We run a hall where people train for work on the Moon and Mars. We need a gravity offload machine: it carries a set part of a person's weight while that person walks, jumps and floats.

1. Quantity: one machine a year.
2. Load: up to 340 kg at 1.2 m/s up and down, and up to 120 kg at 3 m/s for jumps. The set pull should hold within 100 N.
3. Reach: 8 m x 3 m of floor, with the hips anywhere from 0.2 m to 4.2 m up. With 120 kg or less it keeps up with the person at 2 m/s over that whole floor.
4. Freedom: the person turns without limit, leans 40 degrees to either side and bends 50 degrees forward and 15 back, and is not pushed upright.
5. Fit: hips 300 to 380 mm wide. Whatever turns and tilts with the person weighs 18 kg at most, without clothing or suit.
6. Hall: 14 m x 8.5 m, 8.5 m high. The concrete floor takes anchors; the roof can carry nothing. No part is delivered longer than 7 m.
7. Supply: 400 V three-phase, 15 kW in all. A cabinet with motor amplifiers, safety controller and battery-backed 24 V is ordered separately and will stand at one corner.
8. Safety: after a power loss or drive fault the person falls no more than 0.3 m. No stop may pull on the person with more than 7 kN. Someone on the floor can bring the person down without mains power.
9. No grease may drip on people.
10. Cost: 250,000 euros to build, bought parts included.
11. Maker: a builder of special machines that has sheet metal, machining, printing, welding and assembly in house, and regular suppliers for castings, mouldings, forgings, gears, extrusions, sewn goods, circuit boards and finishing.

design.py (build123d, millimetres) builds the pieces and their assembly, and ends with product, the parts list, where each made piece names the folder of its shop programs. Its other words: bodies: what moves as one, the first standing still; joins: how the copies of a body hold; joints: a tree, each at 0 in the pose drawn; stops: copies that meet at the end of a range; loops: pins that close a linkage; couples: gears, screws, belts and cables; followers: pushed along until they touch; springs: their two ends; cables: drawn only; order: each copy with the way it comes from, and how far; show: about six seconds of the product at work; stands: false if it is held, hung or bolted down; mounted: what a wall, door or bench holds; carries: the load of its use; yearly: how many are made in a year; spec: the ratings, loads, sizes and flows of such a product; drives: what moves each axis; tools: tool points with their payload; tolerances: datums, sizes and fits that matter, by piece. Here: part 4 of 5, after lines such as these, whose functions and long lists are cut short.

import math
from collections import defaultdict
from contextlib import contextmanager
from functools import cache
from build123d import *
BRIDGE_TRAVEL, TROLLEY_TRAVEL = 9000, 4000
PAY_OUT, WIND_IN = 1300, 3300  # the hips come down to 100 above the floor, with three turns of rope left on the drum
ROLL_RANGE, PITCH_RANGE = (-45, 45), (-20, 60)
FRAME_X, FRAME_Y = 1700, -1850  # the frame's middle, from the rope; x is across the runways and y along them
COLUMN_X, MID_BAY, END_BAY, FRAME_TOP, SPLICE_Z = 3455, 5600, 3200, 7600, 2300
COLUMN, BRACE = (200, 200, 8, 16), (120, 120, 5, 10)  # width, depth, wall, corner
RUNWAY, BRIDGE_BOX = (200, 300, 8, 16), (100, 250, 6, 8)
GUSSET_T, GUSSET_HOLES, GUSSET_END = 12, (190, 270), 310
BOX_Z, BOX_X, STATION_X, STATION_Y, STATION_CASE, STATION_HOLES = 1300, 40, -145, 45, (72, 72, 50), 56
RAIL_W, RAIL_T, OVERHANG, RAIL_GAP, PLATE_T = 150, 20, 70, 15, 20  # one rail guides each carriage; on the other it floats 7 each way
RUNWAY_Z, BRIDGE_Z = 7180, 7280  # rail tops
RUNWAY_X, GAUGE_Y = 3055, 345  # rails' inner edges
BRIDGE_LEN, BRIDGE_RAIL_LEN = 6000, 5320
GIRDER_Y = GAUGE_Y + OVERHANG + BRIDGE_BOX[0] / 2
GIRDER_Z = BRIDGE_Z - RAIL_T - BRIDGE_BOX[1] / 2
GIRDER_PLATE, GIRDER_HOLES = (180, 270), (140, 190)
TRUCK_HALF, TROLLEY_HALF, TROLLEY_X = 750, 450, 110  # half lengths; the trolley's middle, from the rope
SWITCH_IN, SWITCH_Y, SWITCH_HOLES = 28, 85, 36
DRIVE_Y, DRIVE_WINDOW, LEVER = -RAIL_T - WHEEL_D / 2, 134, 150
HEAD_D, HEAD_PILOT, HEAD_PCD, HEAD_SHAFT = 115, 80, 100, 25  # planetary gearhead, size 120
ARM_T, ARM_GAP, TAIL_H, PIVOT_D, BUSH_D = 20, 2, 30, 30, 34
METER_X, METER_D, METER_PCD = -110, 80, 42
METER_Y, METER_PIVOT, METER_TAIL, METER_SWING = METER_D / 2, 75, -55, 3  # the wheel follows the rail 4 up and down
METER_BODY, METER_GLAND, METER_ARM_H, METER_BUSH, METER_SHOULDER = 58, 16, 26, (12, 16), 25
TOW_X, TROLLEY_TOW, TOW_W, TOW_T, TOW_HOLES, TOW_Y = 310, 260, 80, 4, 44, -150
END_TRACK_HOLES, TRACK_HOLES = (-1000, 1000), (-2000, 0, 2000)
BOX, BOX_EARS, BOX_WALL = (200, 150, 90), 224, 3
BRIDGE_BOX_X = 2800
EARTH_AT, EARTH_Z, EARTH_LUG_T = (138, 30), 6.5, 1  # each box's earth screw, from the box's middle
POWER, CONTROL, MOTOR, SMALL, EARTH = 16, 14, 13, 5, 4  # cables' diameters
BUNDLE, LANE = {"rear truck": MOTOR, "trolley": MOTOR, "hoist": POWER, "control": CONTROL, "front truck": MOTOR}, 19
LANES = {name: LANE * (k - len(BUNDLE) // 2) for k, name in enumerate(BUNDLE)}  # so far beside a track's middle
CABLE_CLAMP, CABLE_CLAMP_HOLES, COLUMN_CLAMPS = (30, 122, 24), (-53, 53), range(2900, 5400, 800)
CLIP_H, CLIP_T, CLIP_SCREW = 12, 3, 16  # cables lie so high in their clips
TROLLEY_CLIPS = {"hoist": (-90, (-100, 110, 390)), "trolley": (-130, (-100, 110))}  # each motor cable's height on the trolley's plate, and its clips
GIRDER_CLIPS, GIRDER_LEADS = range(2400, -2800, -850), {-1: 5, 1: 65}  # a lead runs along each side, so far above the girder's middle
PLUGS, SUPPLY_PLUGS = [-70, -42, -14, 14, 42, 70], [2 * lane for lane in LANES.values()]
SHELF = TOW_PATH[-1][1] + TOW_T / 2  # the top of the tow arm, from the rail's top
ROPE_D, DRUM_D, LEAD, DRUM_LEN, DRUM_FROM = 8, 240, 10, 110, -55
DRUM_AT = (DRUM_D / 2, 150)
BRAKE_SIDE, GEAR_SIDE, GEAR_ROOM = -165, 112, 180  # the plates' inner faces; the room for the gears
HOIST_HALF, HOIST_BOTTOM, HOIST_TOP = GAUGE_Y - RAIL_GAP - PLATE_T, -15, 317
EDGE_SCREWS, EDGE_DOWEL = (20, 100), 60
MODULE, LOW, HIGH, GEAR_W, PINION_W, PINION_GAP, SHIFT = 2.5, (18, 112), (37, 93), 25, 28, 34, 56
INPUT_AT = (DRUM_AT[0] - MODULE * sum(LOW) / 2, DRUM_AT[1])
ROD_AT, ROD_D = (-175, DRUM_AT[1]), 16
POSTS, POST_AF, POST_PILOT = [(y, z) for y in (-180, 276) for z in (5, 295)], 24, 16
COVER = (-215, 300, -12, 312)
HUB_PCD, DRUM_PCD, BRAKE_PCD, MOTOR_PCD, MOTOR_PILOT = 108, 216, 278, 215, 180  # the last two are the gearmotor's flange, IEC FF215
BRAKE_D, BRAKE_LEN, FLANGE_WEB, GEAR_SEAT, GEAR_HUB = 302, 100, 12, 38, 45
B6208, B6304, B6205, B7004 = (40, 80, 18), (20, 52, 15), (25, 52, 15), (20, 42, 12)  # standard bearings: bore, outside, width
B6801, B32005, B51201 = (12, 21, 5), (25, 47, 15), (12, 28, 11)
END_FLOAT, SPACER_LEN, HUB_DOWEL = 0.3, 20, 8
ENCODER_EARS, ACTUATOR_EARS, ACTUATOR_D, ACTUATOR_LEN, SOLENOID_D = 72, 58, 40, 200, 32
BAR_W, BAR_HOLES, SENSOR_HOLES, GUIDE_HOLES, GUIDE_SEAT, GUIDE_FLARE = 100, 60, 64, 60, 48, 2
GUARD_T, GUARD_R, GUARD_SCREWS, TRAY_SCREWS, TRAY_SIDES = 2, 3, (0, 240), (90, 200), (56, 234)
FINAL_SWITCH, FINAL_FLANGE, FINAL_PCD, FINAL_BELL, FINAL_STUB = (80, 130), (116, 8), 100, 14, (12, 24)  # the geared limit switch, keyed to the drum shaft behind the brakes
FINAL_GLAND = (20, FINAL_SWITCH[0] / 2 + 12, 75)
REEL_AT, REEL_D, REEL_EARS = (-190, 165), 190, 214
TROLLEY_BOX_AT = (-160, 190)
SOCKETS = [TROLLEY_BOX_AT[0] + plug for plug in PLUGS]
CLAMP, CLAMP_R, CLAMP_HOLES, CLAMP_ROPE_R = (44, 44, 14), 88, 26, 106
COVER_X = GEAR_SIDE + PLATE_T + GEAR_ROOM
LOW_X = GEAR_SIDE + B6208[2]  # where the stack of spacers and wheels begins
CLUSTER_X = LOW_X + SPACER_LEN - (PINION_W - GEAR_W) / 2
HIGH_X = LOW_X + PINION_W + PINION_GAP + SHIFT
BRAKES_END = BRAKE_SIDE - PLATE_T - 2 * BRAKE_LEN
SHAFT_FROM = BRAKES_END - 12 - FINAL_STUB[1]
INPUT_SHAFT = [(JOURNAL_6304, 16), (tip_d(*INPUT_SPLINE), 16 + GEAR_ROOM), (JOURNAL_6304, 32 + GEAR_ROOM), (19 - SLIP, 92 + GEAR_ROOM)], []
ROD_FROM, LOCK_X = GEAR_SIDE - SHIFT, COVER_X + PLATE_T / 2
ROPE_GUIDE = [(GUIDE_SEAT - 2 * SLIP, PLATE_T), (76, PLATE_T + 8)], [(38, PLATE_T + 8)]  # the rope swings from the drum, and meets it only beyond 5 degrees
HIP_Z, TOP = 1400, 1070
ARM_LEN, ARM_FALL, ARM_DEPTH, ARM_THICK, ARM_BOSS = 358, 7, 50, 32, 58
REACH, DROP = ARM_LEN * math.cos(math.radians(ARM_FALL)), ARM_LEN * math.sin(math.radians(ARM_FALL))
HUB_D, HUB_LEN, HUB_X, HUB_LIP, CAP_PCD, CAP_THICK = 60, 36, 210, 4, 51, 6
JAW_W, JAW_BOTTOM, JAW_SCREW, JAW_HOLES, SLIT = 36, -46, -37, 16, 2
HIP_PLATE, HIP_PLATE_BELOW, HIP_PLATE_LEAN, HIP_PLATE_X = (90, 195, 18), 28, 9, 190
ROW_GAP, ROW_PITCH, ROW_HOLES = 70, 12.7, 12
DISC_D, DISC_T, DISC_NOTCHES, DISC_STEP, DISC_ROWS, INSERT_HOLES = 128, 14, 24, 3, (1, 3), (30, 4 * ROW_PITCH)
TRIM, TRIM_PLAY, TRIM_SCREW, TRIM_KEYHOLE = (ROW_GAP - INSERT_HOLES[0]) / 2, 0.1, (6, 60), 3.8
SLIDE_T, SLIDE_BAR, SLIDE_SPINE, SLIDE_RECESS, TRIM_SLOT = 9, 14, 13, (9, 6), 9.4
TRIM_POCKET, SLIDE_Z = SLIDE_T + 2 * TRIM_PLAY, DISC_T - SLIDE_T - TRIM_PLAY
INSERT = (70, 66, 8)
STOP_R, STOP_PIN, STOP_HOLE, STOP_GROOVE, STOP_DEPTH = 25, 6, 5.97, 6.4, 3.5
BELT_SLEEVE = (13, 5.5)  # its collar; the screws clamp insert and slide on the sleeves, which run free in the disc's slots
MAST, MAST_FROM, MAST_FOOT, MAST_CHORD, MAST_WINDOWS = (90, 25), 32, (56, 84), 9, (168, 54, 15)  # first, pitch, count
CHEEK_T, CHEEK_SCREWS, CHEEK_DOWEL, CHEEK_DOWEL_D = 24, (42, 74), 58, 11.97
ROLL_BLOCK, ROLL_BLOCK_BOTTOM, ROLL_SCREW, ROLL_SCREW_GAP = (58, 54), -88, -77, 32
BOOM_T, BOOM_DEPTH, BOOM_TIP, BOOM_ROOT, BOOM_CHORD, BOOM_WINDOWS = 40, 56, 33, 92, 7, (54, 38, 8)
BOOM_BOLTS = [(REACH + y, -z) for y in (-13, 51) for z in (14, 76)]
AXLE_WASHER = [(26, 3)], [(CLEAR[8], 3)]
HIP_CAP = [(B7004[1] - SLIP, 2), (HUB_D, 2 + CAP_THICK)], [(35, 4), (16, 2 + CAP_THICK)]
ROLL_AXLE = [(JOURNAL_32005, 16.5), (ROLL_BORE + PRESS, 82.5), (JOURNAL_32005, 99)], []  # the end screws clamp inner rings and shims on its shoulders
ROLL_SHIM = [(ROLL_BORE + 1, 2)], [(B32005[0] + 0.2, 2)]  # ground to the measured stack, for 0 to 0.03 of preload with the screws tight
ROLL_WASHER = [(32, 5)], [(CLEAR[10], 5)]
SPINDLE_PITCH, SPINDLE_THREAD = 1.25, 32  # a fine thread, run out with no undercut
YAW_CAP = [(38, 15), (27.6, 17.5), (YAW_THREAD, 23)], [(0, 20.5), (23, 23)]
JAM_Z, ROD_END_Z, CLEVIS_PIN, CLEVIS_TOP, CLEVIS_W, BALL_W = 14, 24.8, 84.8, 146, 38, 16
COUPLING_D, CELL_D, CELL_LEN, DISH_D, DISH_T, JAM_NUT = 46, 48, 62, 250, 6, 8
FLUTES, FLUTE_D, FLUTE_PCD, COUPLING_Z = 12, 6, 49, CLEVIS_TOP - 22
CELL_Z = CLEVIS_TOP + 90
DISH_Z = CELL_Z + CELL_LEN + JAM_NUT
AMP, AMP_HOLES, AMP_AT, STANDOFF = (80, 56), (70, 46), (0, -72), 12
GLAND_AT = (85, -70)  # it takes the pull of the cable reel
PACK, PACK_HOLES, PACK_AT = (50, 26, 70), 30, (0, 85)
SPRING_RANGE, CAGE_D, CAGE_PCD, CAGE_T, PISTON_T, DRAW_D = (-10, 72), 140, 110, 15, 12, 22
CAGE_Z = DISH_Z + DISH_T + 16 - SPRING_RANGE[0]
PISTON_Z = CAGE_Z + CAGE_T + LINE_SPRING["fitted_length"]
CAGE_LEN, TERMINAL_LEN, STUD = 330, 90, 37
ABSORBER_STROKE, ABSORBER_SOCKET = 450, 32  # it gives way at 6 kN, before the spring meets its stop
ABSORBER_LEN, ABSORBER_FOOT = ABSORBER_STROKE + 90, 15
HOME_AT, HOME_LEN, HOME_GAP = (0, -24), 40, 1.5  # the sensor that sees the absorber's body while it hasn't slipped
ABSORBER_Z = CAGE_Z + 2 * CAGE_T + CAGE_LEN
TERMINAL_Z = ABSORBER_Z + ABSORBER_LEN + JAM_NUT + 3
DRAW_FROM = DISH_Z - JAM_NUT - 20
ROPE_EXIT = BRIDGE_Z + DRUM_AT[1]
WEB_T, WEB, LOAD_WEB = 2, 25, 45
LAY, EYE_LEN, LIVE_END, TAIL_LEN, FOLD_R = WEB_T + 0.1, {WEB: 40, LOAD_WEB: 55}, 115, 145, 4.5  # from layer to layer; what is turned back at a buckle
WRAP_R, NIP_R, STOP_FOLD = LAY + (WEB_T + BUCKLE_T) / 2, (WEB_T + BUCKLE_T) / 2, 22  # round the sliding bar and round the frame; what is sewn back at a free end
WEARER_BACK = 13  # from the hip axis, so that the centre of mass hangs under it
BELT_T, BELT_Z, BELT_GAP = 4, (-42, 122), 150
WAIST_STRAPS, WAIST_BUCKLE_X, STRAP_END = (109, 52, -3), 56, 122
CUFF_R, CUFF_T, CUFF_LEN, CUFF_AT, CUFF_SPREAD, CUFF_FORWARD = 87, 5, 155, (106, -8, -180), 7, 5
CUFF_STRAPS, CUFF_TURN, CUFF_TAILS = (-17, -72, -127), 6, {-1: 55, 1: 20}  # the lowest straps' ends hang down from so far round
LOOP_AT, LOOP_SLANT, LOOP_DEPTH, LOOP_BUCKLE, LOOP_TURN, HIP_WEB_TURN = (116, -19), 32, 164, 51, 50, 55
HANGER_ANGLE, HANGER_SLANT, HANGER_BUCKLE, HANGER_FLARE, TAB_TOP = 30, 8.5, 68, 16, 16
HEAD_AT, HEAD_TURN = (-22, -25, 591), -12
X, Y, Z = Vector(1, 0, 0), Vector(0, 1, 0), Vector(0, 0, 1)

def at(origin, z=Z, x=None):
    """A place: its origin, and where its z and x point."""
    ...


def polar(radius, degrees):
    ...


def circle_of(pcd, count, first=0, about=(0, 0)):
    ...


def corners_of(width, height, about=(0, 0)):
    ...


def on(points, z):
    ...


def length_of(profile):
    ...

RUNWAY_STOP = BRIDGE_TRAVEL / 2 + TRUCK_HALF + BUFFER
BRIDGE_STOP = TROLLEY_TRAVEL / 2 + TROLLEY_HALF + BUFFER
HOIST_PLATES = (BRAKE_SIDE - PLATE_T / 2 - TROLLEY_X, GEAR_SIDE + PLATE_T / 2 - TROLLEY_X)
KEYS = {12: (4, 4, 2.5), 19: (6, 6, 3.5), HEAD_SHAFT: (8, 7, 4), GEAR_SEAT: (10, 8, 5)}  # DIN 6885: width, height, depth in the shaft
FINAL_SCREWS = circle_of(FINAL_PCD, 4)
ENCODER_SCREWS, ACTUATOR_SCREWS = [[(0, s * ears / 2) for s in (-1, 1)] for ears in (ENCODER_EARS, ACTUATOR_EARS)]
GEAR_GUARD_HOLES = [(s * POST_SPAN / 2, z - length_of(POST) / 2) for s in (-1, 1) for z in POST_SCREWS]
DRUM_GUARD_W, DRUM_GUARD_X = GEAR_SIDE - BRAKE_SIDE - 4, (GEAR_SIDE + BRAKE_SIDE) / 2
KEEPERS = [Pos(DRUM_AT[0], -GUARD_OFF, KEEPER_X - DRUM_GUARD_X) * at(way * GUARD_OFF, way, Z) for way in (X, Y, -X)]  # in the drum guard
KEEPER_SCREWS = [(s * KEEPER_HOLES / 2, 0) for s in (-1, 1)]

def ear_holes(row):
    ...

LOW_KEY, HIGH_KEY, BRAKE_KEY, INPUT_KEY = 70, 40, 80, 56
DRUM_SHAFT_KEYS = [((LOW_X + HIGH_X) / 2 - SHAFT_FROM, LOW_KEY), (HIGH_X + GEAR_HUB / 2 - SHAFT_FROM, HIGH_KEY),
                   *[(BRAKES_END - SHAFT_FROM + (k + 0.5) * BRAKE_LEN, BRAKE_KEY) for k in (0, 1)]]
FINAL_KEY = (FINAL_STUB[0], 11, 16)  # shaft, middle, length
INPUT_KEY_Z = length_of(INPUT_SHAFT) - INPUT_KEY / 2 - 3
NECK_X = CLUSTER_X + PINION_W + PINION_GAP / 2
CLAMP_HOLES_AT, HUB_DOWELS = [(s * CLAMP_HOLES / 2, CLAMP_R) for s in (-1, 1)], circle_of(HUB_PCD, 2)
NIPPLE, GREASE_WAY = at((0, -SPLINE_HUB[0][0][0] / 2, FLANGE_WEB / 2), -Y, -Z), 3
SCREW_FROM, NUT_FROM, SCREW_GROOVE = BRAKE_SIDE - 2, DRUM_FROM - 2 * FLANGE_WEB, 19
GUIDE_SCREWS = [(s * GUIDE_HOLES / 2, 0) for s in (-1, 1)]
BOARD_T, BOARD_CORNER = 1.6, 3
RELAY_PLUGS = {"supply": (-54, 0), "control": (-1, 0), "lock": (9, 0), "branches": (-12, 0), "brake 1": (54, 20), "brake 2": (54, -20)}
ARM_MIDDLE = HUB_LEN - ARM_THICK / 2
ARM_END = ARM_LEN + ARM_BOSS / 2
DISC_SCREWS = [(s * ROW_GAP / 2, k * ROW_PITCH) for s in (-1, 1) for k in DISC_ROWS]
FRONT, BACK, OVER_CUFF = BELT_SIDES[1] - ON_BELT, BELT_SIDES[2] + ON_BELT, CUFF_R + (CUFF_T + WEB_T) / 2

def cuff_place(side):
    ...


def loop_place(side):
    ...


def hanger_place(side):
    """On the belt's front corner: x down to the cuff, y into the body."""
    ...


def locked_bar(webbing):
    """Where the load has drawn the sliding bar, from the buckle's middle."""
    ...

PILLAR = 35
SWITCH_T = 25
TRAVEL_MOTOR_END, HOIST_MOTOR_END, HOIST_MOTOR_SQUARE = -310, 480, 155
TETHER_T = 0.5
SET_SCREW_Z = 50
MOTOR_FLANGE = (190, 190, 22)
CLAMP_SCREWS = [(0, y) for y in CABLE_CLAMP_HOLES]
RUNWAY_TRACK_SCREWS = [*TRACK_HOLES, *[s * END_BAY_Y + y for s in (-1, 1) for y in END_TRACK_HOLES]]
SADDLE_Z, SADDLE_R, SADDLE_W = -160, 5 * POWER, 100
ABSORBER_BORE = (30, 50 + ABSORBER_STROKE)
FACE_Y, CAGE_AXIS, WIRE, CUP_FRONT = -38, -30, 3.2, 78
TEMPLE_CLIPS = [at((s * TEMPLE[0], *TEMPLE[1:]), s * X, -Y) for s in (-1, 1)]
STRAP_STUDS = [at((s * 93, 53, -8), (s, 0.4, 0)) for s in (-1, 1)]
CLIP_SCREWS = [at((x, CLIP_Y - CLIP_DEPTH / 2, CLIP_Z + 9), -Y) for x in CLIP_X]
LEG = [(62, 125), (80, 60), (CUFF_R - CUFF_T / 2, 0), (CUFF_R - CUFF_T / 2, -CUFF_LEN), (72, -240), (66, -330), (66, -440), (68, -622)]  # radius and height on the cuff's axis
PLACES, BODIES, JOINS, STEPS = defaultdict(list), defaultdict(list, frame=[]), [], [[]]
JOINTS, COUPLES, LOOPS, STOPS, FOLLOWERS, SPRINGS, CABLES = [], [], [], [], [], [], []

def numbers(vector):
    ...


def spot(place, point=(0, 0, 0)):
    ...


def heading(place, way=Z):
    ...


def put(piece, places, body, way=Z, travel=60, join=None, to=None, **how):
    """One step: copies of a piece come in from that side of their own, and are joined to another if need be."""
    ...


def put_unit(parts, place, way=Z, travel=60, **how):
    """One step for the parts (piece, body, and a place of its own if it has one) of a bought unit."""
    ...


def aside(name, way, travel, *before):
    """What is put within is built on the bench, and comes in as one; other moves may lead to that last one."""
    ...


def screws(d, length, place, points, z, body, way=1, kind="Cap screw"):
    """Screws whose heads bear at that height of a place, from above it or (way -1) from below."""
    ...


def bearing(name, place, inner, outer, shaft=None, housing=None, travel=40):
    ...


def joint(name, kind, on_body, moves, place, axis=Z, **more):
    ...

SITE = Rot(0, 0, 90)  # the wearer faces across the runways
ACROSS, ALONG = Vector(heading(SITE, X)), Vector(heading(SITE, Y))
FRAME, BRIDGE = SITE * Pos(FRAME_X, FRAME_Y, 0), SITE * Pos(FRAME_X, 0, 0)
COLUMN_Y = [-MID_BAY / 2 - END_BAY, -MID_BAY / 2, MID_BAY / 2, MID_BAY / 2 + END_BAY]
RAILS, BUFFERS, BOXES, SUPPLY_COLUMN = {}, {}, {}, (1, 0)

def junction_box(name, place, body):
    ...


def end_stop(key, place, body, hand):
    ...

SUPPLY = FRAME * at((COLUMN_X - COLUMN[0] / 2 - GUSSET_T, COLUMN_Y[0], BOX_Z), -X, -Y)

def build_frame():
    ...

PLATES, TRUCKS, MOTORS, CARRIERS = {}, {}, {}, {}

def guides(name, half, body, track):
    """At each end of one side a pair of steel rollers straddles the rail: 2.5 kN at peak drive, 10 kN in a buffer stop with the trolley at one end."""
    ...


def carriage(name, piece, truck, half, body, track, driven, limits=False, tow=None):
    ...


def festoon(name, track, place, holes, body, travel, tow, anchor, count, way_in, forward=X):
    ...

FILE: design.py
RANGES = {"bridge": [FRAME_Y + s * BRIDGE_TRAVEL / 2 for s in (-1, 1)], "trolley": [FRAME_X - TROLLEY_X + s * TROLLEY_TRAVEL / 2 for s in (-1, 1)]}
RUNWAY_ANCHOR, BRIDGE_ANCHOR = 5770, 2830


def bridge_girder(side, *way_in):
    middle = BRIDGE * Pos(0, side * GIRDER_Y, GIRDER_Z)
    ends = [middle * at(X * s * BRIDGE_LEN / 2, X * s, Y) for s in (-1, 1)]
    with aside(f"bridge girder {side}", *way_in):
        beam = put("Cable girder" if side > 0 else "Bridge girder", middle * at((0, 0, 0), X, Y), "bridge")
        RAILS[side] = put("Bridge rail", BRIDGE * Pos(0, side * (GAUGE_Y + RAIL_W / 2), BRIDGE_Z) * Rot(0, 0, 90), "bridge", join="weld", to=beam)
        for end in ends:
            put("Girder plate", end, "bridge", join="weld", to=beam)
    for end in ends:
        screws(12, 40, end, corners_of(*GIRDER_HOLES), 0, "bridge", -1)


def build_bridge():
    """The trolley is hung on one girder, and the other girder slides under its wheels."""
    festoon("runway", "Runway track", FRAME * Pos(RUNWAY_X + OVERHANG + RUNWAY[0] / 2, 0, RUNWAY_Z - RAIL_T - RUNWAY[1]) * Rot(0, 0, -90),
            RUNWAY_TRACK_SCREWS, "frame", "bridge", FRAME_Y - TOW_X, RUNWAY_ANCHOR, 5, (-Z, 200), -X)
    for side, name in ((-1, "front truck"), (1, "rear truck")):
        truck = BRIDGE * at((side * (RUNWAY_X - RAIL_GAP), 0, RUNWAY_Z), X * side, Y * side)
        with aside(name, -ACROSS * side, 400):
            carriage(name, "Truck plate", truck, TRUCK_HALF, "bridge", RAILS[side, 0], True, side > 0, TOW_X if side > 0 else None)
    bridge_girder(-1, Z, 400)
    RAILS[1] = "Bridge rail-2"
    with aside("trolley", ALONG, 90, Z * 800):
        build_trolley()
    bridge_girder(1, ALONG, 61, Z * 700)
    guides("front truck", TRUCK_HALF, "bridge", RAILS[-1, 0])
    guides("trolley left", TROLLEY_HALF, "trolley", RAILS[1])
    junction_box("bridge", BRIDGE * Pos(BRIDGE_BOX_X, GIRDER_Y, BRIDGE_Z - RAIL_T), "bridge")
    for side in (-1, 1):
        for end in (-1, 1):
            end_stop(("bridge", side, end), FRAME * Pos(side * (RUNWAY_X + RAIL_W / 2), end * RUNWAY_STOP, RUNWAY_Z) * Rot(0, 0, 90 - 90 * end), "frame", -side * end)
            end_stop(("trolley", side, end), BRIDGE * Pos(end * BRIDGE_STOP, side * (GAUGE_Y + RAIL_W / 2), BRIDGE_Z) * Rot(0, 0, -90 * end), "bridge", side * end)
    festoon("bridge", "Bridge track", BRIDGE * Pos(0, GIRDER_Y, GIRDER_Z - BRIDGE_BOX[1] / 2),
            TRACK_HOLES, "bridge", "trolley", TROLLEY_X - TROLLEY_TOW - FRAME_X, BRIDGE_ANCHOR, 3, (ALONG, 300))


# ---------------------------------------------------------------- hoist and trolley
def across(x, point=(0, 0), way=1):
    """A place on the hoist: z along the drum (or, way -1, against it), at a point of its plates."""
    return SITE * at((x, point[0], BRIDGE_Z + point[1]), X * way, Y)


def key_in(shaft, d, middle, length, body, turns=(0,)):
    for turn in turns:
        put(f"Key {KEYS[d][0]}x{KEYS[d][1]}x{length}", shaft * Rot(0, 0, turn) * at((d / 2 - KEYS[d][2], 0, middle), X, Z), body, travel=20)


HOIST = {}


def build_drum():
    drum = across(DRUM_FROM, DRUM_AT)
    ends = [drum * Pos(0, 0, -FLANGE_WEB), drum * Pos(0, 0, DRUM_LEN + FLANGE_WEB) * Rot(180, 0, 0)]
    HOIST["drum"] = put("Drum", drum, "drum")
    for end, piece in zip(ends, ("Traverse nut", "Spline hub")):
        flange = put("Drum flange", end, "drum", -Z)
        screws(8, 30, end, circle_of(DRUM_PCD, 6), 0, "drum", -1)
        with aside(piece.lower(), Vector(heading(end, -Z)), 140):
            HOIST[piece] = put(piece, end * Pos(0, 0, -FLANGE_WEB), "drum")
            put("Grease nipple", end * Pos(0, 0, -FLANGE_WEB) * NIPPLE, "drum")
        screws(8, 25, end, circle_of(HUB_PCD, 4, 45), -FLANGE_WEB, "drum", -1)
    put("Dowel 8x24", [ends[1] * Pos(x, y, -FLANGE_WEB) for x, y in HUB_DOWELS], "drum", -Z, join="press", to=[HOIST["Spline hub"], flange])
    clamp = ends[0] * at((0, CLAMP_R, 0), -Z, -X)
    put("Rope clamp", clamp, "drum")
    screws(8, 30, clamp, [(s * CLAMP_HOLES / 2, 0) for s in (-1, 1)], CLAMP[2], "drum")


def build_hoist():
    shaft, plate_a, plate_b = across(SHAFT_FROM, DRUM_AT), across(BRAKE_SIDE - PLATE_T), across(GEAR_SIDE)
    brake_plate = put("Brake plate", plate_a, "trolley")
    screw = across(SCREW_FROM, DRUM_AT)
    HOIST["screw"] = put("Traverse screw", screw, "trolley")
    screws(8, 30, screw, circle_of(HUB_PCD, 4, 45), 14, "trolley")
    put("Cable reel", across(BRAKE_SIDE, REEL_AT), "trolley")
    screws(6, 20, across(BRAKE_SIDE, REEL_AT), [(0, s * REEL_EARS / 2) for s in (-1, 1)], 6, "trolley")
    with aside("drum", ACROSS, 60):
        build_drum()
    STEPS[-1][-1].update({"lead": LEAD, "at": spot(screw)})
    HOIST["shaft"] = drum_shaft = put("Drum shaft", shaft, "drum shaft", travel=520)
    bar = SITE * Pos(0, 0, BRIDGE_Z)
    with aside("sensor bar", -Z, 100):
        put("Sensor bar", bar, "trolley")
        put("Rope guide", bar * Pos(0, 0, -PLATE_T / 2), "trolley")
        screws(5, 16, bar, GUIDE_SCREWS, length_of(ROPE_GUIDE) - PLATE_T / 2, "trolley", kind="Button screw")
        under = bar * at((0, 0, -PLATE_T / 2), -Z, X)
        put("Angle sensor", under, "trolley")
        screws(5, 65, under, corners_of(SENSOR_HOLES, SENSOR_HOLES), 50, "trolley")
    bar_holes = [(s * BAR_HOLES / 2, 0) for s in (-1, 1)]
    screws(8, 35, plate_a, bar_holes, 0, "trolley", -1)
    with aside("gear plate", ACROSS, 260):
        gear_plate = put("Gear plate", plate_b, "trolley")
        for y, z in POSTS:
            put("Gear post", across(GEAR_SIDE + PLATE_T - 4, (y, z)) * Rot(0, 0, 180 * (z < DRUM_AT[1])), "trolley")
        screws(10, 35, plate_b, POSTS, 0, "trolley", -1)
    screws(8, 35, plate_b, bar_holes, PLATE_T, "trolley")
    bearing("Drum bearing", across(BRAKE_SIDE - 2, DRUM_AT, -1), "drum shaft", "trolley", drum_shaft, brake_plate, 250)
    bearing("Drum bearing", across(GEAR_SIDE, DRUM_AT), "drum shaft", "trolley", drum_shaft, gear_plate, 250)
    low_key, high_key, *brake_keys = DRUM_SHAFT_KEYS
    put("Gear spacer", across(LOW_X, DRUM_AT), "drum shaft", travel=280)
    key_in(shaft, GEAR_SEAT, *low_key, "drum shaft", (0, 180))
    for middle, length in brake_keys:
        key_in(shaft, GEAR_SEAT, middle, length, "drum shaft")
    for k in (0, 1):
        put_unit([("Brake", "trolley"), ("Brake hub", "drum shaft")], across(BRAKE_SIDE - PLATE_T - k * BRAKE_LEN, DRUM_AT, -1), travel=230)
    screws(10, 220, plate_a, circle_of(BRAKE_PCD, 6, 0, DRUM_AT), -2 * BRAKE_LEN, "trolley", -1)
    final = across(BRAKES_END, DRUM_AT, -1)
    put("Shaft nut", final, "drum shaft")
    key_in(shaft, *FINAL_KEY, "drum shaft")
    put_unit([("Final limit switch", "trolley"), ("Final limit hub", "drum shaft", final * Pos(0, 0, FINAL_BELL))], final)
    put("Cap screw M6x20", [final * Pos(point) for point in on(FINAL_SCREWS, FINAL_FLANGE[1])], "trolley", travel=FINAL_SWITCH[1] + 30)

    # The low pinion stands about half a tooth round and the high one a whole tooth, so that each has a gap where its wheel has a tooth.
    pinions = across(0, INPUT_AT) * Rot(0, 0, CLUSTER_TURN)
    with aside("input shaft", ACROSS, 60):
        shaft_in = pinions * Pos(0, 0, GEAR_SIDE + PLATE_T - INPUT_SHAFT[0][0][1])
        HOIST["input"] = put("Input shaft", shaft_in, "input shaft")
        bearing("Bearing 6304", across(GEAR_SIDE + PLATE_T, INPUT_AT, -1), "input shaft", "trolley", HOIST["input"], gear_plate)
    HOIST["low"] = put("Low wheel", across(HIGH_X - SPACER_LEN, DRUM_AT, -1), "drum shaft", -Z, 260)
    put("Gear spacer", across(HIGH_X - SPACER_LEN, DRUM_AT), "drum shaft", travel=220)
    key_in(shaft, GEAR_SEAT, *high_key, "drum shaft", (0, 180))
    with aside("cluster", ACROSS, 260):
        rod = put("Shift rod", across(ROD_FROM, ROD_AT), "shift rod")
        fork = put("Shift fork", across(NECK_X, ROD_AT), "shift rod", travel=160)
        put("Dowel 5x30", across(NECK_X, ROD_AT) * at((0, -15, 0), Y), "shift rod", join="press", to=[fork, rod])
        HOIST["cluster"] = put("Cluster gear", pinions * Pos(0, 0, CLUSTER_X), "cluster", Vector(*polar(1, -CLUSTER_TURN), 0))
    rod_end = across(ROD_FROM, ROD_AT, -1)
    collar = put("Axle washer", rod_end, "shift rod", travel=20)
    screws(8, 16, rod_end, [(0, 0)], length_of(AXLE_WASHER), "shift rod", kind="Button screw")
    put("High wheel", across(HIGH_X, DRUM_AT), "drum shaft", travel=160)
    put("Shaft nut", across(HIGH_X + GEAR_HUB, DRUM_AT), "drum shaft", travel=110)
    cover = across(COVER_X)
    bearing("Bearing 6304", across(COVER_X, INPUT_AT), "input shaft", "trolley", HOIST["input"], travel=100)
    bearing("Bearing 6205", across(COVER_X, DRUM_AT), "drum shaft", "trolley", drum_shaft, travel=100)
    HOIST["cover"] = put("Gear cover", cover, "trolley", travel=110)
    screws(10, 35, cover, POSTS, PLATE_T, "trolley")
    key_in(shaft_in, 19, INPUT_KEY_Z, INPUT_KEY, "input shaft")
    motor, encoder, actuator = [across(COVER_X + PLATE_T, point) for point in (INPUT_AT, DRUM_AT, ROD_AT)]
    put_unit([("Drum encoder", "trolley"), ("Encoder sleeve", "drum shaft")], encoder)
    screws(4, 12, encoder, ENCODER_SCREWS, TETHER_T, "trolley")
    put("Set screw M4x6", encoder * at((12, 0, SET_SCREW_Z), X), "drum shaft", travel=15)
    MOTORS["gear shift"] = put_unit([("Shift actuator", "trolley"), ("Shift actuator rod", "shift rod")], actuator)
    screws(5, 20, actuator, ACTUATOR_SCREWS, 8, "trolley")
    lock = SITE * at((LOCK_X, COVER[0], BRIDGE_Z + ROD_AT[1]), -Y)
    MOTORS["shift lock"] = put_unit([("Shift lock", "trolley"), ("Shift lock pin", "shift lock")], lock)
    MOTORS["hoist"] = put_unit([("Hoist gearmotor", "trolley"), ("Hoist output", "input shaft", pinions * Pos(0, 0, COVER_X + PLATE_T - 3))], motor, travel=80)
    screws(12, 40, motor, circle_of(MOTOR_PCD, 4, 45), MOTOR_FLANGE[2], "trolley")
    for way, (_, z) in ((-1, POSTS[0]), (1, POSTS[1])):
        guard = SITE * at((GEAR_SIDE + PLATE_T + GEAR_ROOM / 2, (POSTS[0][0] + POSTS[2][0]) / 2, BRIDGE_Z + z + way * POST_AF / 2), X, Y * way)
        put("Gear guard", guard, "trolley", Y, 200)
        screws(5, 12, guard * at((0, 0, 0), Y, X), [(x, -z) for x, z in GEAR_GUARD_HOLES], GUARD_T, "trolley", kind="Button screw")
    guard, tray = across(DRUM_GUARD_X, (0, HOIST_TOP)), across(DRUM_GUARD_X, (0, HOIST_BOTTOM), -1)
    with aside("drum guard", Z, 280):
        put("Drum guard", guard, "trolley")
        for keeper in KEEPERS:
            put("Rope keeper", guard * keeper, "trolley", -Z)
            screws(5, 16, guard * keeper, KEEPER_SCREWS, GUARD_T, "trolley", kind="Button screw")
    put("Drip tray", tray, "trolley", Y)
    for sheet, row in ((guard, GUARD_SCREWS), (tray, TRAY_SCREWS)):
        screws(5, 12, sheet * at((0, 0, 0), Y, X), ear_holes(row), GUARD_T, "trolley", kind="Button screw")
    junction_box("trolley", across(BRAKE_SIDE - PLATE_T, TROLLEY_BOX_AT, -1) * Rot(0, 0, 180), "trolley")  # its sockets look up and down, clear of the brakes

    turn = math.pi * DRUM_D / 360
    joint("drum shaft", "hinge", "trolley", "drum shaft", across(0, DRUM_AT), range=[round(-WIND_IN / turn, 1), round(PAY_OUT / turn, 1)])
    joint("drum", "slide", "drum shaft", "drum", across(0, DRUM_AT), range=[round(s / turn * LEAD / 360, 2) for s in (-WIND_IN, PAY_OUT)])
    joint("input shaft", "hinge", "trolley", "input shaft", across(CLUSTER_X, INPUT_AT))
    joint("cluster", "slide", "input shaft", "cluster", across(CLUSTER_X, INPUT_AT), range=[0, SHIFT])
    joint("gear shift", "slide", "trolley", "shift rod", across(NECK_X, ROD_AT), range=[0, SHIFT], after={"shift lock": 4}, holds_by=[MOTORS["shift lock"][1], rod])
    joint("shift lock", "slide", "trolley", "shift lock", lock, range=[0, 4])
    COUPLES.extend([{"follows": "drum", "drive": "drum shaft", "ratio": LEAD / 360, "between": [HOIST["Traverse nut"], HOIST["screw"]]},
                    {"follows": "input shaft", "drive": "drum shaft", "ratio": -LOW[1] / LOW[0], "between": [HOIST["cluster"], HOIST["low"]]},
                    {"follows": "hoist", "drive": "drum shaft", "ratio": turn, "drum": HOIST["drum"]}])
    LOOPS.append({"type": "slot", "between": ["shift rod", "cluster"], "at": spot(across(NECK_X, INPUT_AT)), "axis": numbers(ACROSS), "along": numbers(ALONG)})
    STOPS.extend([{"joint": "gear shift", "at": 0, "between": [MOTORS["gear shift"][1], HOIST["cover"]]}, {"joint": "gear shift", "at": SHIFT, "between": [collar, gear_plate]}])
    return brake_plate, gear_plate


CLUSTER_TURN = 9.82


def build_trolley():
    with aside("hoist", Z, 400):
        plates = build_hoist()
    for side, name, piece in ((-1, "trolley right", "Trolley drive plate"), (1, "trolley left", "Trolley plate")):
        truck = SITE * at((TROLLEY_X, side * (GAUGE_Y - RAIL_GAP), BRIDGE_Z), Y * side, -X * side)
        with aside(name, ALONG * side, 420):
            plate = carriage(name, piece, truck, TROLLEY_HALF, "trolley", RAILS[side], side < 0, side < 0, TROLLEY_TOW if side > 0 else None)
        for x, other in zip(HOIST_PLATES, plates):
            put("Dowel 8x32", truck * Pos(-side * x, EDGE_DOWEL, -PLATE_T - 14), "trolley", join="press", to=[plate, other])
        screws(10, 40, truck, [(-side * x, y) for x in HOIST_PLATES for y in EDGE_SCREWS], 0, "trolley")


# ---------------------------------------------------------------- the line
HIPS = Pos(0, 0, HIP_Z)
LINE = HIPS * Pos(0, 0, TOP)
HOME_SENSOR = LINE * Pos(*HOME_AT, ABSORBER_Z + ABSORBER_FOOT - HOME_GAP - HOME_LEN)


def build_line():
    rods, top = circle_of(CAGE_PCD, 3, 90), CAGE_Z + CAGE_T + CAGE_LEN
    with aside("spring unit", -Z, 100):
        bottom = put("Cage bottom", LINE * Pos(0, 0, CAGE_Z), "cage")
        put("Draw bush", LINE * Pos(0, 0, CAGE_Z), "cage", join="press", to=bottom)
        put("Cage rod", [LINE * Pos(x, y, CAGE_Z + CAGE_T) for x, y in rods], "cage")
        screws(10, 35, LINE, rods, CAGE_Z, "cage", -1)
        bar = put("Draw bar", LINE * Pos(0, 0, DRAW_FROM), "line", -Z, 320)
        sleeve = put("Stop sleeve", LINE * Pos(0, 0, CAGE_Z + CAGE_T), "cage", travel=340)
        spring = put("Line spring", LINE * Pos(0, 0, CAGE_Z + CAGE_T), "cage", travel=340)
        piston = put("Piston", LINE * Pos(0, 0, PISTON_Z), "line", travel=100)
        put("Lock nut M16", LINE * Pos(0, 0, PISTON_Z + PISTON_T), "line", travel=80)
        with aside("absorber", Z, 60):
            put("Cage top", LINE * Pos(0, 0, top), "cage")
            put("Absorber sensor", HOME_SENSOR, "cage")
            for z, way in ((ABSORBER_Z, Z), (top, -Z)):
                put("Thin nut M8x1", LINE * at((*HOME_AT, z), way, X), "cage")
            absorber = put_unit([("Energy absorber", "hook"), ("Absorber rod", "cage")], LINE * Pos(0, 0, ABSORBER_Z))
            put("Lock nut M16", LINE * at((0, 0, top), -Z), "cage")
        screws(10, 35, LINE, rods, ABSORBER_Z, "cage")
        with aside("rope end", Z, 60):
            put("Rope terminal", LINE * Pos(0, 0, TERMINAL_Z), "hook")
            put("Thin nut M16", LINE * Pos(0, 0, ABSORBER_Z + ABSORBER_LEN), "hook", -Z)
    dish = LINE * Pos(0, 0, DISH_Z)
    with aside("sensor plate", -Z, 60):
        put("Sensor plate", dish, "line")
        put("Cable gland M12", dish * Pos(*GLAND_AT, DISH_T), "line")
        put("Board spacer", [dish * Pos(x, y, -STANDOFF) for x, y in corners_of(*AMP_HOLES, AMP_AT)], "line", -Z)
        screws(3, 10, dish, corners_of(*AMP_HOLES, AMP_AT), DISH_T, "line")
        put("Amplifier board", dish * at((*AMP_AT, -STANDOFF), -Z, X), "line")
        screws(3, 8, dish, corners_of(*AMP_HOLES, AMP_AT), -STANDOFF - BOARD_T, "line", -1)
        put("Line tilt sensor", dish * Pos(*PACK_AT), "line", -Z)
        screws(4, 12, dish, [(s * PACK_HOLES / 2, PACK_AT[1]) for s in (-1, 1)], DISH_T, "line")
    put("Thin nut M16", dish * Pos(0, 0, -JAM_NUT), "line", -Z)
    put("Load cell", LINE * Pos(0, 0, CELL_Z), "line", -Z)
    with aside("coupling", -Z, 60):
        put("Coupling", LINE * Pos(0, 0, COUPLING_Z), "line")
        put("Thin nut M16", LINE * Pos(0, 0, CELL_Z - JAM_NUT), "line")
        put("Thin nut M16", LINE * Pos(0, 0, CLEVIS_TOP), "line", -Z)
    put("Clevis", LINE * at((0, 0, CLEVIS_PIN), X, Z), "line", -X)
    JOINTS.append({"name": "hoist", "type": "cord", "on": "trolley", "moves": "hook", "at": [0, 0, ROPE_EXIT], "axis": [0, 0, -1], "range": [-WIND_IN, PAY_OUT]})
    joint("absorber", "slide", "hook", "cage", LINE * Pos(0, 0, ABSORBER_Z + ABSORBER_BORE[0]), -Z, range=[0, ABSORBER_STROKE], holds_by=absorber,
          after={"drum shaft": -100})  # from any lower, the feet land before its stroke ends
    STOPS.extend({"joint": "absorber", "at": end, "between": absorber} for end in (0, ABSORBER_STROKE))
    joint("line spring", "slide", "cage", "line", LINE * Pos(0, 0, PISTON_Z), -Z, range=list(SPRING_RANGE))
    SPRINGS.append({"copy": spring, "from": ["cage", spot(LINE, (0, 0, CAGE_Z + CAGE_T))], "to": ["line", spot(LINE, (0, 0, PISTON_Z))]})
    STOPS.extend([{"joint": "line spring", "at": SPRING_RANGE[0], "between": [bar, bottom]}, {"joint": "line spring", "at": SPRING_RANGE[1], "between": [piston, sleeve]}])


# ---------------------------------------------------------------- gimbal
ROLL = HIPS * Pos(0, REACH, 0)
BACKWARD, LEANING = Vector(0, *polar(1, -ARM_FALL)), Vector(0, *polar(1, -HIP_PLATE_LEAN))


def hip_plate_place(side):
    return HIPS * at((side * HIP_PLATE_X, 0, 0), X * side, LEANING * side)


def build_hip(side):
    arm, plate, hub = HIPS * at((side * HUB_X, 0, 0), X * side, BACKWARD), hip_plate_place(side), HIPS * at((side * HUB_X, 0, 0), X * side, Y)
    side_arm_ = put("Left side arm" if side > 0 else "Right side arm", arm, "yoke")
    with aside(f"hip plate {side}", -X * side, 60):
        carrier = put("Hip plate", plate, "wearer")
        axle = put("Hip axle", plate, "wearer", -Z, join="press", to=carrier)
        pin = put("Stop pin 6x20", plate * Pos(0, STOP_R, HIP_PLATE[2] - 15), "wearer", join="press", to=carrier)
    bearing("Hip bearing", hub * Pos(0, 0, HUB_LIP), "wearer", "yoke", axle, side_arm_)  # the two stand back to back
    put("Hip spacer", hub * Pos(0, 0, HUB_LIP + B7004[2]), "wearer")
    put("Hip ring", hub * Pos(0, 0, HUB_LIP + B7004[2]), "yoke")
    outer = HUB_LEN - HIP_CAP[0][0][1]
    bearing("Hip bearing", hub * Pos(0, 0, outer - B7004[2]), "wearer", "yoke", axle, side_arm_)
    put("Axle washer", hub * Pos(0, 0, outer), "wearer")
    screws(8, 16, hub, [(0, 0)], outer + 3, "wearer", kind="Button screw")
    put("Hip cap", hub * Pos(0, 0, outer), "yoke")
    screws(3, 12, hub, circle_of(CAP_PCD, 4, 45), HUB_LEN + CAP_THICK, "yoke", kind="Button screw")
    if side > 0:
        STOPS.extend({"joint": "pitch", "at": end, "between": [pin, side_arm_]} for end in PITCH_RANGE)
    return side_arm_

def build_gimbal():
    mast = put("Mast", ROLL * at((0, 0, 0), -X, Z), "mast")
    with aside("top arm", Z, 120):
        boom = put("Top arm", LINE * at((0, 0, 0), X, Y), "mast")
        with aside("yaw spindle", -Z, 90):
            spindle = put("Yaw spindle", LINE * Pos(0, 0, -27), "line")
            thrust = put_unit([("Thrust shaft washer", "line"), ("Thrust housing washer", "mast", LINE * Pos(0, 0, -14))], LINE * Pos(0, 0, -21), travel=80)
            bearing("Yaw bearing", LINE * Pos(0, 0, -9), "line", "mast", spindle, boom, 70)
        JOINS.extend([[thrust[0], spindle, "press"], [thrust[1], boom, "press"]])  # the rings on the spindle are a snug sliding fit, seated by the load
        put("Yaw cap", LINE * Pos(0, 0, -BOOM_TIP - YAW_CAP[0][0][1]), "mast", -Z)
        put(f"Nut M12x{SPINDLE_PITCH}", LINE * Pos(0, 0, JAM_Z), "line")
        put("Rod end", LINE * Pos(0, 0, CLEVIS_PIN), "line")
    screws(8, 50, LINE * at((0, 0, 0), X, Y), BOOM_BOLTS, -BOOM_T / 2, "mast", -1, "Button screw")
    put("Lock nut M8", [LINE * at((BOOM_T / 2, y, z), X) for y, z in BOOM_BOLTS], "mast")
    with aside("roll block", -Z, 60):
        block = put("Roll block", ROLL, "yoke")
        axle = put("Roll axle", ROLL * at((0, -length_of(ROLL_AXLE) / 2, 0), Y), "yoke", travel=100, join="press", to=block)
        pins = [put("Stop pin 6x16", ROLL * at((0, s * (ROLL_BLOCK[1] / 2 - 12), -STOP_R), Y * s), "yoke", join="press", to=block) for s in (-1, 1)]
    cheeks = []
    for s in (-1, 1):
        cheek = ROLL * at((0, s * MAST_FOOT[0] / 2, 0), Y * s, -X * s)
        cheeks.append(put("Roll cheek", cheek, "mast"))
        screws(8, 30, cheek, [(0, y) for y in CHEEK_SCREWS], CHEEK_T - 8, "mast")
        put("Roll shim", cheek * Pos(0, 0, CHEEK_T - 2 - B32005[2] - length_of(ROLL_SHIM)), "yoke")
        bearing("Roll bearing", cheek * Pos(0, 0, CHEEK_T - 2 - B32005[2]), "yoke", "mast", axle, cheeks[-1])
        put("Roll washer", cheek * Pos(0, 0, CHEEK_T - 2), "yoke")
        screws(10, 20, cheek, [(0, 0)], CHEEK_T - 2 + length_of(ROLL_WASHER), "yoke", kind="Button screw")
    put("Dowel 12x100", ROLL * at((0, -50, CHEEK_DOWEL), Y), "mast", travel=120, join="press", to=[mast, *cheeks])
    tube = put("Cross tube", ROLL * Pos(0, 0, -DROP) * at((0, 0, 0), X, X.cross(BACKWARD) * -1), "yoke", travel=360, join="clamp", to=block)
    screws(8, 50, ROLL * at((0, 0, ROLL_SCREW), Y, X), [(s * ROLL_SCREW_GAP / 2, 0) for s in (-1, 1)], ROLL_BLOCK[1] / 2, "yoke")
    for side in (-1, 1):
        with aside(f"hip {side}", X * side, 120):
            JOINS.append([build_hip(side), tube, "clamp"])
        rear = HIPS * at((side * (HUB_X + ARM_MIDDLE), 0, 0), BACKWARD, -X)
        screws(6, 16, rear, [(0, 0)], ARM_END, "yoke")  # its end enters an index hole of the tube
        screws(6, 35, rear, [(s * JAW_HOLES / 2, JAW_SCREW) for s in (-1, 1)], ARM_LEN + JAW_W / 2, "yoke")
    joint("yaw", "hinge", "line", "mast", LINE * Pos(0, 0, -14))
    joint("roll", "hinge", "mast", "yoke", ROLL, Y, range=list(ROLL_RANGE), holds_by="load")
    joint("pitch", "hinge", "yoke", "wearer", HIPS, X, range=list(PITCH_RANGE), holds_by="load")
    STOPS.extend({"joint": "roll", "at": end, "between": [pins[0], cheeks[0]]} for end in ROLL_RANGE)


# ---------------------------------------------------------------- harness, strapped round the dummy
WEARER = HIPS * Pos(0, WEARER_BACK, 0)


def buckle_at(place, x, y, webbing=WEB, **how):
    piece, frame = "Buckle" if webbing == WEB else "Leg buckle", place * at((x, y - WRAP_R, 0), -Y, X)
    put_unit([(piece, "wearer"), (piece + " bar", "wearer", frame * Pos(locked_bar(webbing), 0))], frame, **how)


def sewn(piece, place, to):
    return put(piece, place, "wearer", join="sew", to=to, in_place="threaded")


def build_wearer():
    head = WEARER * Pos(*HEAD_AT) * Rot(0, 0, HEAD_TURN)
    shoes = [WEARER * cuff_place(side) * Pos(0, 0, LEG[-1][1]) * Rot(0, 0, turn) for side, turn in ((-1, -7), (1, -9))]
    dummy = put_unit([("Dummy legs", "wearer"), ("Dummy trunk", "wearer"), ("Dummy head", "wearer", head), ("Dummy left arm", "wearer"), ("Dummy right arm", "wearer"),
                      *[("Dummy shoe", "wearer", shoe) for shoe in shoes]], WEARER)
    band = WEARER * Pos(0, 0, sum(BELT_Z) / 2)
    pad = put("Belt pad", band, "wearer", in_place="tied")
    discs = [hip_plate_place(side) * Pos(0, DISC_STEP * ROW_PITCH, -DISC_T) for side in (-1, 1)]
    for disc in discs:
        put("Belt insert", disc * Pos(0, 0, -BELT_SLEEVE[1] - INSERT[2]), "wearer")
    belt = put("Waist belt", band, "wearer", join="glue", to=pad, in_place="tied")
    for k, disc in enumerate(discs, 1):
        holes, slide = corners_of(*INSERT_HOLES), disc * Pos(0, 0, SLIDE_Z)
        sewn("Insert sling", disc * at((0, 0, -BELT_T - WEB_T / 2), -X, Y), belt)
        put("Belt sleeve", [disc * Pos(point) for point in on(holes, -BELT_SLEEVE[1])], "wearer")
        put("Index disc", disc, "wearer")
        with aside(f"trim slide {k}", heading(disc), 40):
            put("Trim slide", slide, "wearer")
            put("Set screw M6x60", slide * at((TRIM_SCREW[1] / 2, 0, SLIDE_T / 2), X), "wearer")
        screws(5, 20, slide, holes, SLIDE_T - SLIDE_RECESS[1], "wearer")
    webs = {}
    for side, hand in ((-1, "Right"), (1, "Left")):
        loop, thigh, hanger = [WEARER * place(side) for place in (loop_place, cuff_place, hanger_place)]
        buckle_at(loop, LOOP_BUCKLE, FRONT, LOAD_WEB)
        webs[side] = sewn(hand + " hip web", loop, belt)
        sewn(hand + " leg loop", loop, belt)
        cuff, straps = put("Thigh cuff", thigh * Pos(0, 0, -CUFF_LEN / 2) * Rot(0, 0, 180), "wearer", in_place="tied"), []
        for piece, z in zip(("Cuff strap", "Cuff strap", hand + " knee strap"), CUFF_STRAPS):
            ring = thigh * Pos(0, 0, z) * Rot(0, 180 * (side > 0), 0)  # the live ends point inward
            buckle_at(ring, 0, -OVER_CUFF - 0.1)
            straps.append(sewn(piece, ring, cuff))
        tab = put("Hanger tab", hanger, "wearer", -Y, 120, join="sew", to=belt)
        buckle_at(hanger, HANGER_BUCKLE, 0, along=tab)  # it is threaded on before the tab's eye is stitched
        sewn("Cuff hanger", hanger, straps)
    for z in WAIST_STRAPS[::-1]:
        over_webs = z == WAIST_STRAPS[-1]
        level = WEARER * Pos(0, -(WEB_T + LAY) * over_webs, z)
        buckle_at(level, WAIST_BUCKLE_X, FRONT)
        for side, piece in ((-1, "Waist strap"), (1, "Strap tail")):
            sewn(piece, level, webs[side] if over_webs else belt)
    cage = head * Pos(0, CAGE_AXIS, 0)
    helmet = put_unit([("Helmet", "wearer"), ("Face cage", "wearer", cage), ("Chin cup", "wearer", cage),
                       *[("Temple clip", "wearer", head * place) for place in TEMPLE_CLIPS],
                       *[("Helmet screw", "wearer", head * place) for place in CLIP_SCREWS + STRAP_STUDS]], head, travel=320)
    JOINS.append([helmet[0], dummy[2], "rests"])  # its chin strap holds it on


def build_machine():
    build_frame()
    build_bridge()
    build_line()
    with aside("gimbal", -Z, 100):
        build_gimbal()
    pin = LINE * at((0, 0, CLEVIS_PIN), X)
    put("Shoulder screw", pin * at((0, 0, -CLEVIS_W / 2), -Z), "line", travel=70)
    put("Washer M12", pin * Pos(0, 0, CLEVIS_W / 2), "line")
    put("Lock nut M10", pin * Pos(0, 0, CLEVIS_W / 2 + 2.5), "line")
    with aside("wearer", -Y, 500):
        build_wearer()
    for side in (-1, 1):
        screws(5, 25, hip_plate_place(side) * Pos(0, DISC_STEP * ROW_PITCH), DISC_SCREWS, HIP_PLATE[2] - 5.5, "wearer")
    for name, on_body, axis, height in (("bridge", "frame", ALONG, RUNWAY_Z), ("trolley", "bridge", ACROSS, BRIDGE_Z)):
        JOINTS.insert(name == "trolley", {"name": name, "type": "slide", "on": on_body, "moves": name, "at": spot(SITE, (TROLLEY_X, 0, height)), "axis": numbers(axis), "range": RANGES[name]})
    for k, end in enumerate((-1, 1)):
        STOPS.append({"joint": "bridge", "at": RANGES["bridge"][k], "between": [PLATES["rear truck"], BUFFERS["bridge", 1, end]]})
        STOPS.append({"joint": "trolley", "at": RANGES["trolley"][k], "between": [PLATES["trolley right"], BUFFERS["trolley", -1, end]]})


build_machine()


def cable(d, finish, *marks):
    CABLES.append({"d": d, "finish": finish, "through": [[body, numbers(point), numbers(way)] for body, point, way in marks]})


def led(body, place, d, *corners):
    """Along straight runs between corners, in bends of a little over three diameters."""
    points = [Vector(spot(place, corner)) for corner in corners]
    ways = [(b - a).normalized() for a, b in zip(points, points[1:])]
    marks = [(body, points[0], ways[0])]
    for corner, before, after in zip(points[1:], ways, ways[1:]):
        back = 3.1 * d * math.tan(math.radians(before.get_angle(after)) / 2)
        marks += [(body, corner - before * back, before), (body, corner + after * back, after)]
    return marks + [(body, points[-1], ways[-1])]


def lead(d, body, place, *corners, last=None):
    """It may end on another body."""
    *marks, (_, *end) = led(body, place, d, *corners)
    cable(d, "#56585c plastic", *marks, (last or body, *end))


def over_saddles(name, d, beside):
    """From the end clamp over each carrier's saddle; the loops between them hang deep enough for the whole travel."""
    r, hang, marks = SADDLE_R + d / 2, 100, []
    over = (((r, beside, -hang), Z), ((r, beside, 0), Z), ((0, beside, r), -X), ((-r, beside, 0), -Z), ((-r, beside, -hang), -Z))
    for body, saddle in CARRIERS[name]:
        marks += [(body, Vector(spot(saddle, point)), Vector(heading(saddle, way))) for point, way in over]
    return marks[1 if name == "runway" else 2:]


def clips(d, body, place, points, up, *before):
    """Each holds a cable that runs along x through one of these points; other moves may lead to its seat."""
    feet = [place * at(Vector(point) - up * CLIP_H, up, X) for point in points]
    way_in = [heading(place, move) for move in (up * 30, *before)]
    put(f"Cable clip {d}", feet, body, path=way_in)
    put("Button screw M5x10", [foot * Pos(0, CLIP_SCREW, CLIP_T) for foot in feet], body, path=way_in)


ORANGE, GREEN, OLIVE, EARTHED = "#d9701a plastic", "#2f7d46 plastic", "#a39058 plastic", "#a6c22a plastic"
SOCKET_Y, SOCKET_Z = BOX[1] / 2 + 15, BOX[2] / 2
ON_RUNWAY, ON_RAILS = BRIDGE * Pos(0, 0, RUNWAY_Z), SITE * Pos(0, 0, BRIDGE_Z)
MOTOR_PLUG = (HEAD_D / 2 + 25, ARM_GAP + TRAVEL_MOTOR_END + 25)  # along the rail and out of the plate
METER_PLUG = ARM_GAP + ARM_T - METER_GLAND
TRACK_X, TOW_Z = RUNWAY_X + OVERHANG + RUNWAY[0] / 2, SHELF + CLIP_H
BOX_FACE = BRAKE_SIDE - PLATE_T - SOCKET_Z


def to_bridge(name, *corners):
    """A cable's way from the supply box up the column, along the runway, through the tow arm's clamp and on by these corners."""
    d, lane, face = BUNDLE[name], LANES[name], COLUMN_X - COLUMN[0] / 2
    x, y, gland, saddle = TRACK_X + lane, COLUMN_Y[0] + lane, (face - GUSSET_T - SOCKET_Z, COLUMN_Y[0] - BOX_X + 2 * lane), -RUNWAY_ANCHOR - SADDLE_R - d / 2
    up = [(*gland, BOX_Z + SOCKET_Y), (*gland, 1700), (face - 85, y, 2150), (face - 85, y, 2450), (face - CLIP_H, y, 2700), (face - CLIP_H, y, 5500),
          (face - CLIP_H, y + 140, 5800), (x, y + 140, 6200), (x, saddle, 6500), (x, saddle, 6600)]
    return [*led("frame", FRAME, d, *up), *over_saddles("runway", d, lane), *led("bridge", ON_RUNWAY, d, (x, TOW_X - TOW_W / 2, TOW_Z), (x, corners[0][1], TOW_Z), *corners)]


def bridge_anchor(name):
    """The straight run to the end clamp of the bridge's festoon."""
    z = GIRDER_Z - RUNWAY_Z - BRIDGE_BOX[1] / 2 + SADDLE_Z + SADDLE_R + BUNDLE[name] / 2
    return [(BRIDGE_ANCHOR + x, GIRDER_Y + LANES[name], z) for x in (150, 40)]


def to_trolley(name, *corners):
    """On along the bridge, through the clamp of the trolley's tow arm and on by these corners."""
    d, y = BUNDLE[name], GIRDER_Y + LANES[name]
    return [*over_saddles("bridge", d, LANES[name]), *led("trolley", ON_RAILS, d, (TROLLEY_X - TROLLEY_TOW + TOW_W / 2, y, TOW_Z), (corners[0][0], y, TOW_Z), *corners)]


def motor_cable(name, marks, last):
    cable(BUNDLE[name], ORANGE, *marks[:-1], (last, *marks[-1][1:]))


def from_bridge_box(plug, side, y, *corners):
    x, z = BRIDGE_BOX_X + PLUGS[plug], BRIDGE_Z - RAIL_T + SOCKET_Z - RUNWAY_Z
    return [(x, GIRDER_Y + side * SOCKET_Y, z), (x, y, z), *corners]


def wire_frame():
    clamps = [FRAME * at((COLUMN_X - COLUMN[0] / 2, COLUMN_Y[0], z), -X, Z) for z in COLUMN_CLAMPS]
    put("Cable clamp", clamps, "frame")
    put("Cap screw M6x35", [clamp * Pos(point) for clamp in clamps for point in on(CLAMP_SCREWS, CABLE_CLAMP[2])], "frame")
    for y in (-STATION_Y, STATION_Y):
        lead(SMALL, "frame", SUPPLY, *on([(STATION_X + STATION_CASE[0] / 2, y), (BOX_X - BOX[0] / 2 - 8, y)], STATION_CASE[2] / 2))
    for name, body in (("supply", "frame"), ("bridge", "bridge"), ("trolley", "trolley")):
        ends = ((BOX[0] / 2 + 8, EARTH_AT[1], EARTH_Z), (EARTH_AT[0] - 18, EARTH_AT[1], 3))
        cable(EARTH, EARTHED, *[(body, spot(BOXES[name], end), heading(BOXES[name], X)) for end in ends])


def wire_bridge():
    plate, x = RUNWAY_X - RAIL_GAP, [BRIDGE_BOX_X + plug for plug in PLUGS]
    motor, gland, switch, end = plate + MOTOR_PLUG[1], plate + METER_PLUG, plate - PLATE_T - SWITCH_T, TRUCK_HALF - SWITCH_IN - 15
    inner, outer = GIRDER_Y - BRIDGE_BOX[0] / 2 - CLIP_H, GIRDER_Y + BRIDGE_BOX[0] / 2 + CLIP_H
    low, high = [GIRDER_Z - RUNWAY_Z + z for z in GIRDER_LEADS.values()]
    for d, y, z, up in ((SMALL, inner, low, -Y), (MOTOR, outer, high, Y)):
        clips(d, "bridge", ON_RUNWAY, [(along, y, z) for along in GIRDER_CLIPS], up)
    motor_cable("rear truck", to_bridge("rear truck", (3060, 400, TOW_Z), (motor, 220, -250), (motor, 220, DRIVE_Y), (motor, MOTOR_PLUG[0], DRIVE_Y)), "rear truck arm")
    motor_cable("front truck", to_bridge("front truck", (2800, 670, TOW_Z), (2600, outer + 40, -200), (2600, outer, high), (-2850, outer, high), (-2850, outer, 110), (-2850, -220, 110),
                                         (-motor, -220, DRIVE_Y), (-motor, -MOTOR_PLUG[0], DRIVE_Y)), "front truck arm")
    cable(CONTROL, GREEN, *to_bridge("control", *from_bridge_box(5, 1, 640, (x[5], 640, TOW_Z))[::-1]))
    for truck, corners in (
            ("rear truck", from_bridge_box(2, -1, 150, (2970, 150, METER_Y), (2970, METER_X, METER_Y), (gland, METER_X, METER_Y))),
            ("front truck", from_bridge_box(0, -1, 300, (x[0], 300, low), (x[0] - 200, inner, low), (-2920, inner, low), (-2920, -METER_X, METER_Y), (-gland, -METER_X, METER_Y)))):
        lead(SMALL, "bridge", ON_RUNWAY, *corners, last=truck + " encoder arm")
    for corners in (
            from_bridge_box(3, 1, end, (2950, end, SWITCH_Y), (switch, end, SWITCH_Y)),
            from_bridge_box(3, -1, 170, (2950, 170, 110), (2950, -end, SWITCH_Y), (switch, -end, SWITCH_Y))):
        lead(SMALL, "bridge", ON_RUNWAY, *corners)


def wire_trolley():
    def from_box(k, z, *corners):
        """Out of the upper or the lower row of sockets, as far as that height."""
        return [(BOX_FACE, SOCKETS[k], TROLLEY_BOX_AT[1] + math.copysign(SOCKET_Y, z - TROLLEY_BOX_AT[1])), (BOX_FACE, SOCKETS[k], z), *corners]

    plate, inside, over, (y, z) = RAIL_GAP - GAUGE_Y, HOIST_HALF - CLIP_H, HOIST_TOP + CLIP_H, INPUT_AT
    plug, encoder, actuator = [COVER_X + PLATE_T + x for x in (HOIST_MOTOR_END - 25, 25, ACTUATOR_LEN - 25)]
    motor_y, meter, hub, final = plate - MOTOR_PLUG[1], TROLLEY_X + METER_X, BRAKE_SIDE + 96, BRAKES_END - FINAL_GLAND[2]
    ends, switch = [TROLLEY_X + s * (TROLLEY_HALF - SWITCH_IN) for s in (-1, 1)], plate + PLATE_T + SWITCH_T
    for name, riser, turn, last, corners in (
            ("hoist", -275, 500, "trolley", [(plug, 200, -90), (plug, 200, z), (plug, y + HOIST_MOTOR_SQUARE / 2 + 25, z)]),
            ("trolley", -245, 320, "trolley right arm", [(320, motor_y, DRIVE_Y), (TROLLEY_X + MOTOR_PLUG[0], motor_y, DRIVE_Y)])):
        height, row = TROLLEY_CLIPS[name]
        clips(BUNDLE[name], "trolley", ON_RAILS, [(x, inside, height) for x in row], -Y, -Z * 500)
        motor_cable(name, to_bridge(name, (3100, GIRDER_Y + LANES[name], TOW_Z), *bridge_anchor(name))
                    + to_trolley(name, (riser, inside, TOW_Z), (riser, inside, height), (turn, inside, height), *corners), last)
    anchor = bridge_anchor("control")
    down = from_bridge_box(4, 1, 680, (BRIDGE_BOX_X + PLUGS[4], 680, anchor[0][2]), (anchor[0][0], 680, anchor[0][2]), *anchor)
    cable(CONTROL, GREEN, *led("bridge", ON_RUNWAY, CONTROL, *down), *to_trolley("control", (-305, 250, TOW_Z), *from_box(5, -150)[::-1]))
    clips(SMALL, "trolley", ON_RAILS, [(TROLLEY_X + x, lane, over) for x in HOIST_PLATES for lane in SOCKETS[:3]], Z)
    for corners in (
            from_box(0, over, (LOCK_X - 60, SOCKETS[0], over), (LOCK_X, COVER[0] - 35, over), (LOCK_X, COVER[0] - 35, z + SOLENOID_D / 2)),
            from_box(1, over, (actuator, SOCKETS[1], over), (actuator, ROD_AT[0], 250), (actuator, ROD_AT[0], z + ACTUATOR_D / 2)),
            from_box(2, over, (encoder, SOCKETS[2], over), (encoder, DRUM_AT[0], over), (encoder, DRUM_AT[0], z + 29)),
            from_box(3, 350, (hub + 30, SOCKETS[3], 350), (hub + 30, SOCKETS[3], 230), (hub + 30, *REEL_AT), (hub, *REEL_AT)),
            *[from_box(k, 360, (x, DRUM_AT[0], 360), (x, DRUM_AT[0], z + BRAKE_D / 2)) for k, x in ((4, BOX_FACE - BRAKE_LEN), (5, BOX_FACE))],
            from_box(0, 30, (ends[0] - 15, SOCKETS[0], 30), (ends[0] - 15, SOCKETS[0], SWITCH_Y), (ends[0] - 15, switch, SWITCH_Y)),
            [(ends[0] + 15, switch, SWITCH_Y), (ends[0] + 15, -250, SWITCH_Y), (ends[0] + 15, -250, 30), (ends[1] - 15, -250, 30), (ends[1] - 15, -250, SWITCH_Y), (ends[1] - 15, switch, SWITCH_Y)],
            from_box(3, 70, (final, SOCKETS[3], 70), *[(final, DRUM_AT[0] + FINAL_GLAND[0], height) for height in (70, z - FINAL_GLAND[1])]),
            from_box(4, -45, (0, SOCKETS[4], -45), (0, -40, -45))):
        lead(SMALL, "trolley", ON_RAILS, *corners)
    lead(SMALL, "trolley", ON_RAILS, *from_box(1, -30, (meter, SOCKETS[1], -30), (meter, -270, -30), (meter, -270, METER_Y), (meter, plate - METER_PLUG, METER_Y)), last="trolley right encoder arm")


def wire_brake_board():
    """Inside the trolley's box: from each plug of the board up to a given height, and over to a socket of the upper or lower row."""
    box, top, wall = BOXES["trolley"], BOX_WALL + 10 + BOARD_T, BOX[1] / 2 - BOX_WALL
    for name, z, socket_, row in (("supply", 45, 0, -1), ("control", 40, 0, -1), ("lock", 45, 5, 1), ("branches", 45, 2, 1), ("brake 1", 41, 0, 1), ("brake 2", 37, 1, 1)):
        lead(3, "trolley", box, (*RELAY_PLUGS[name], top + 7), (*RELAY_PLUGS[name], z), (PLUGS[socket_], row * wall, z))
    x, y = RELAY_PLUGS["branches"]
    lead(3, "trolley", box, (x, y - 4, top + 7), (x, y - 4, top + PILLAR))  # to the bus node
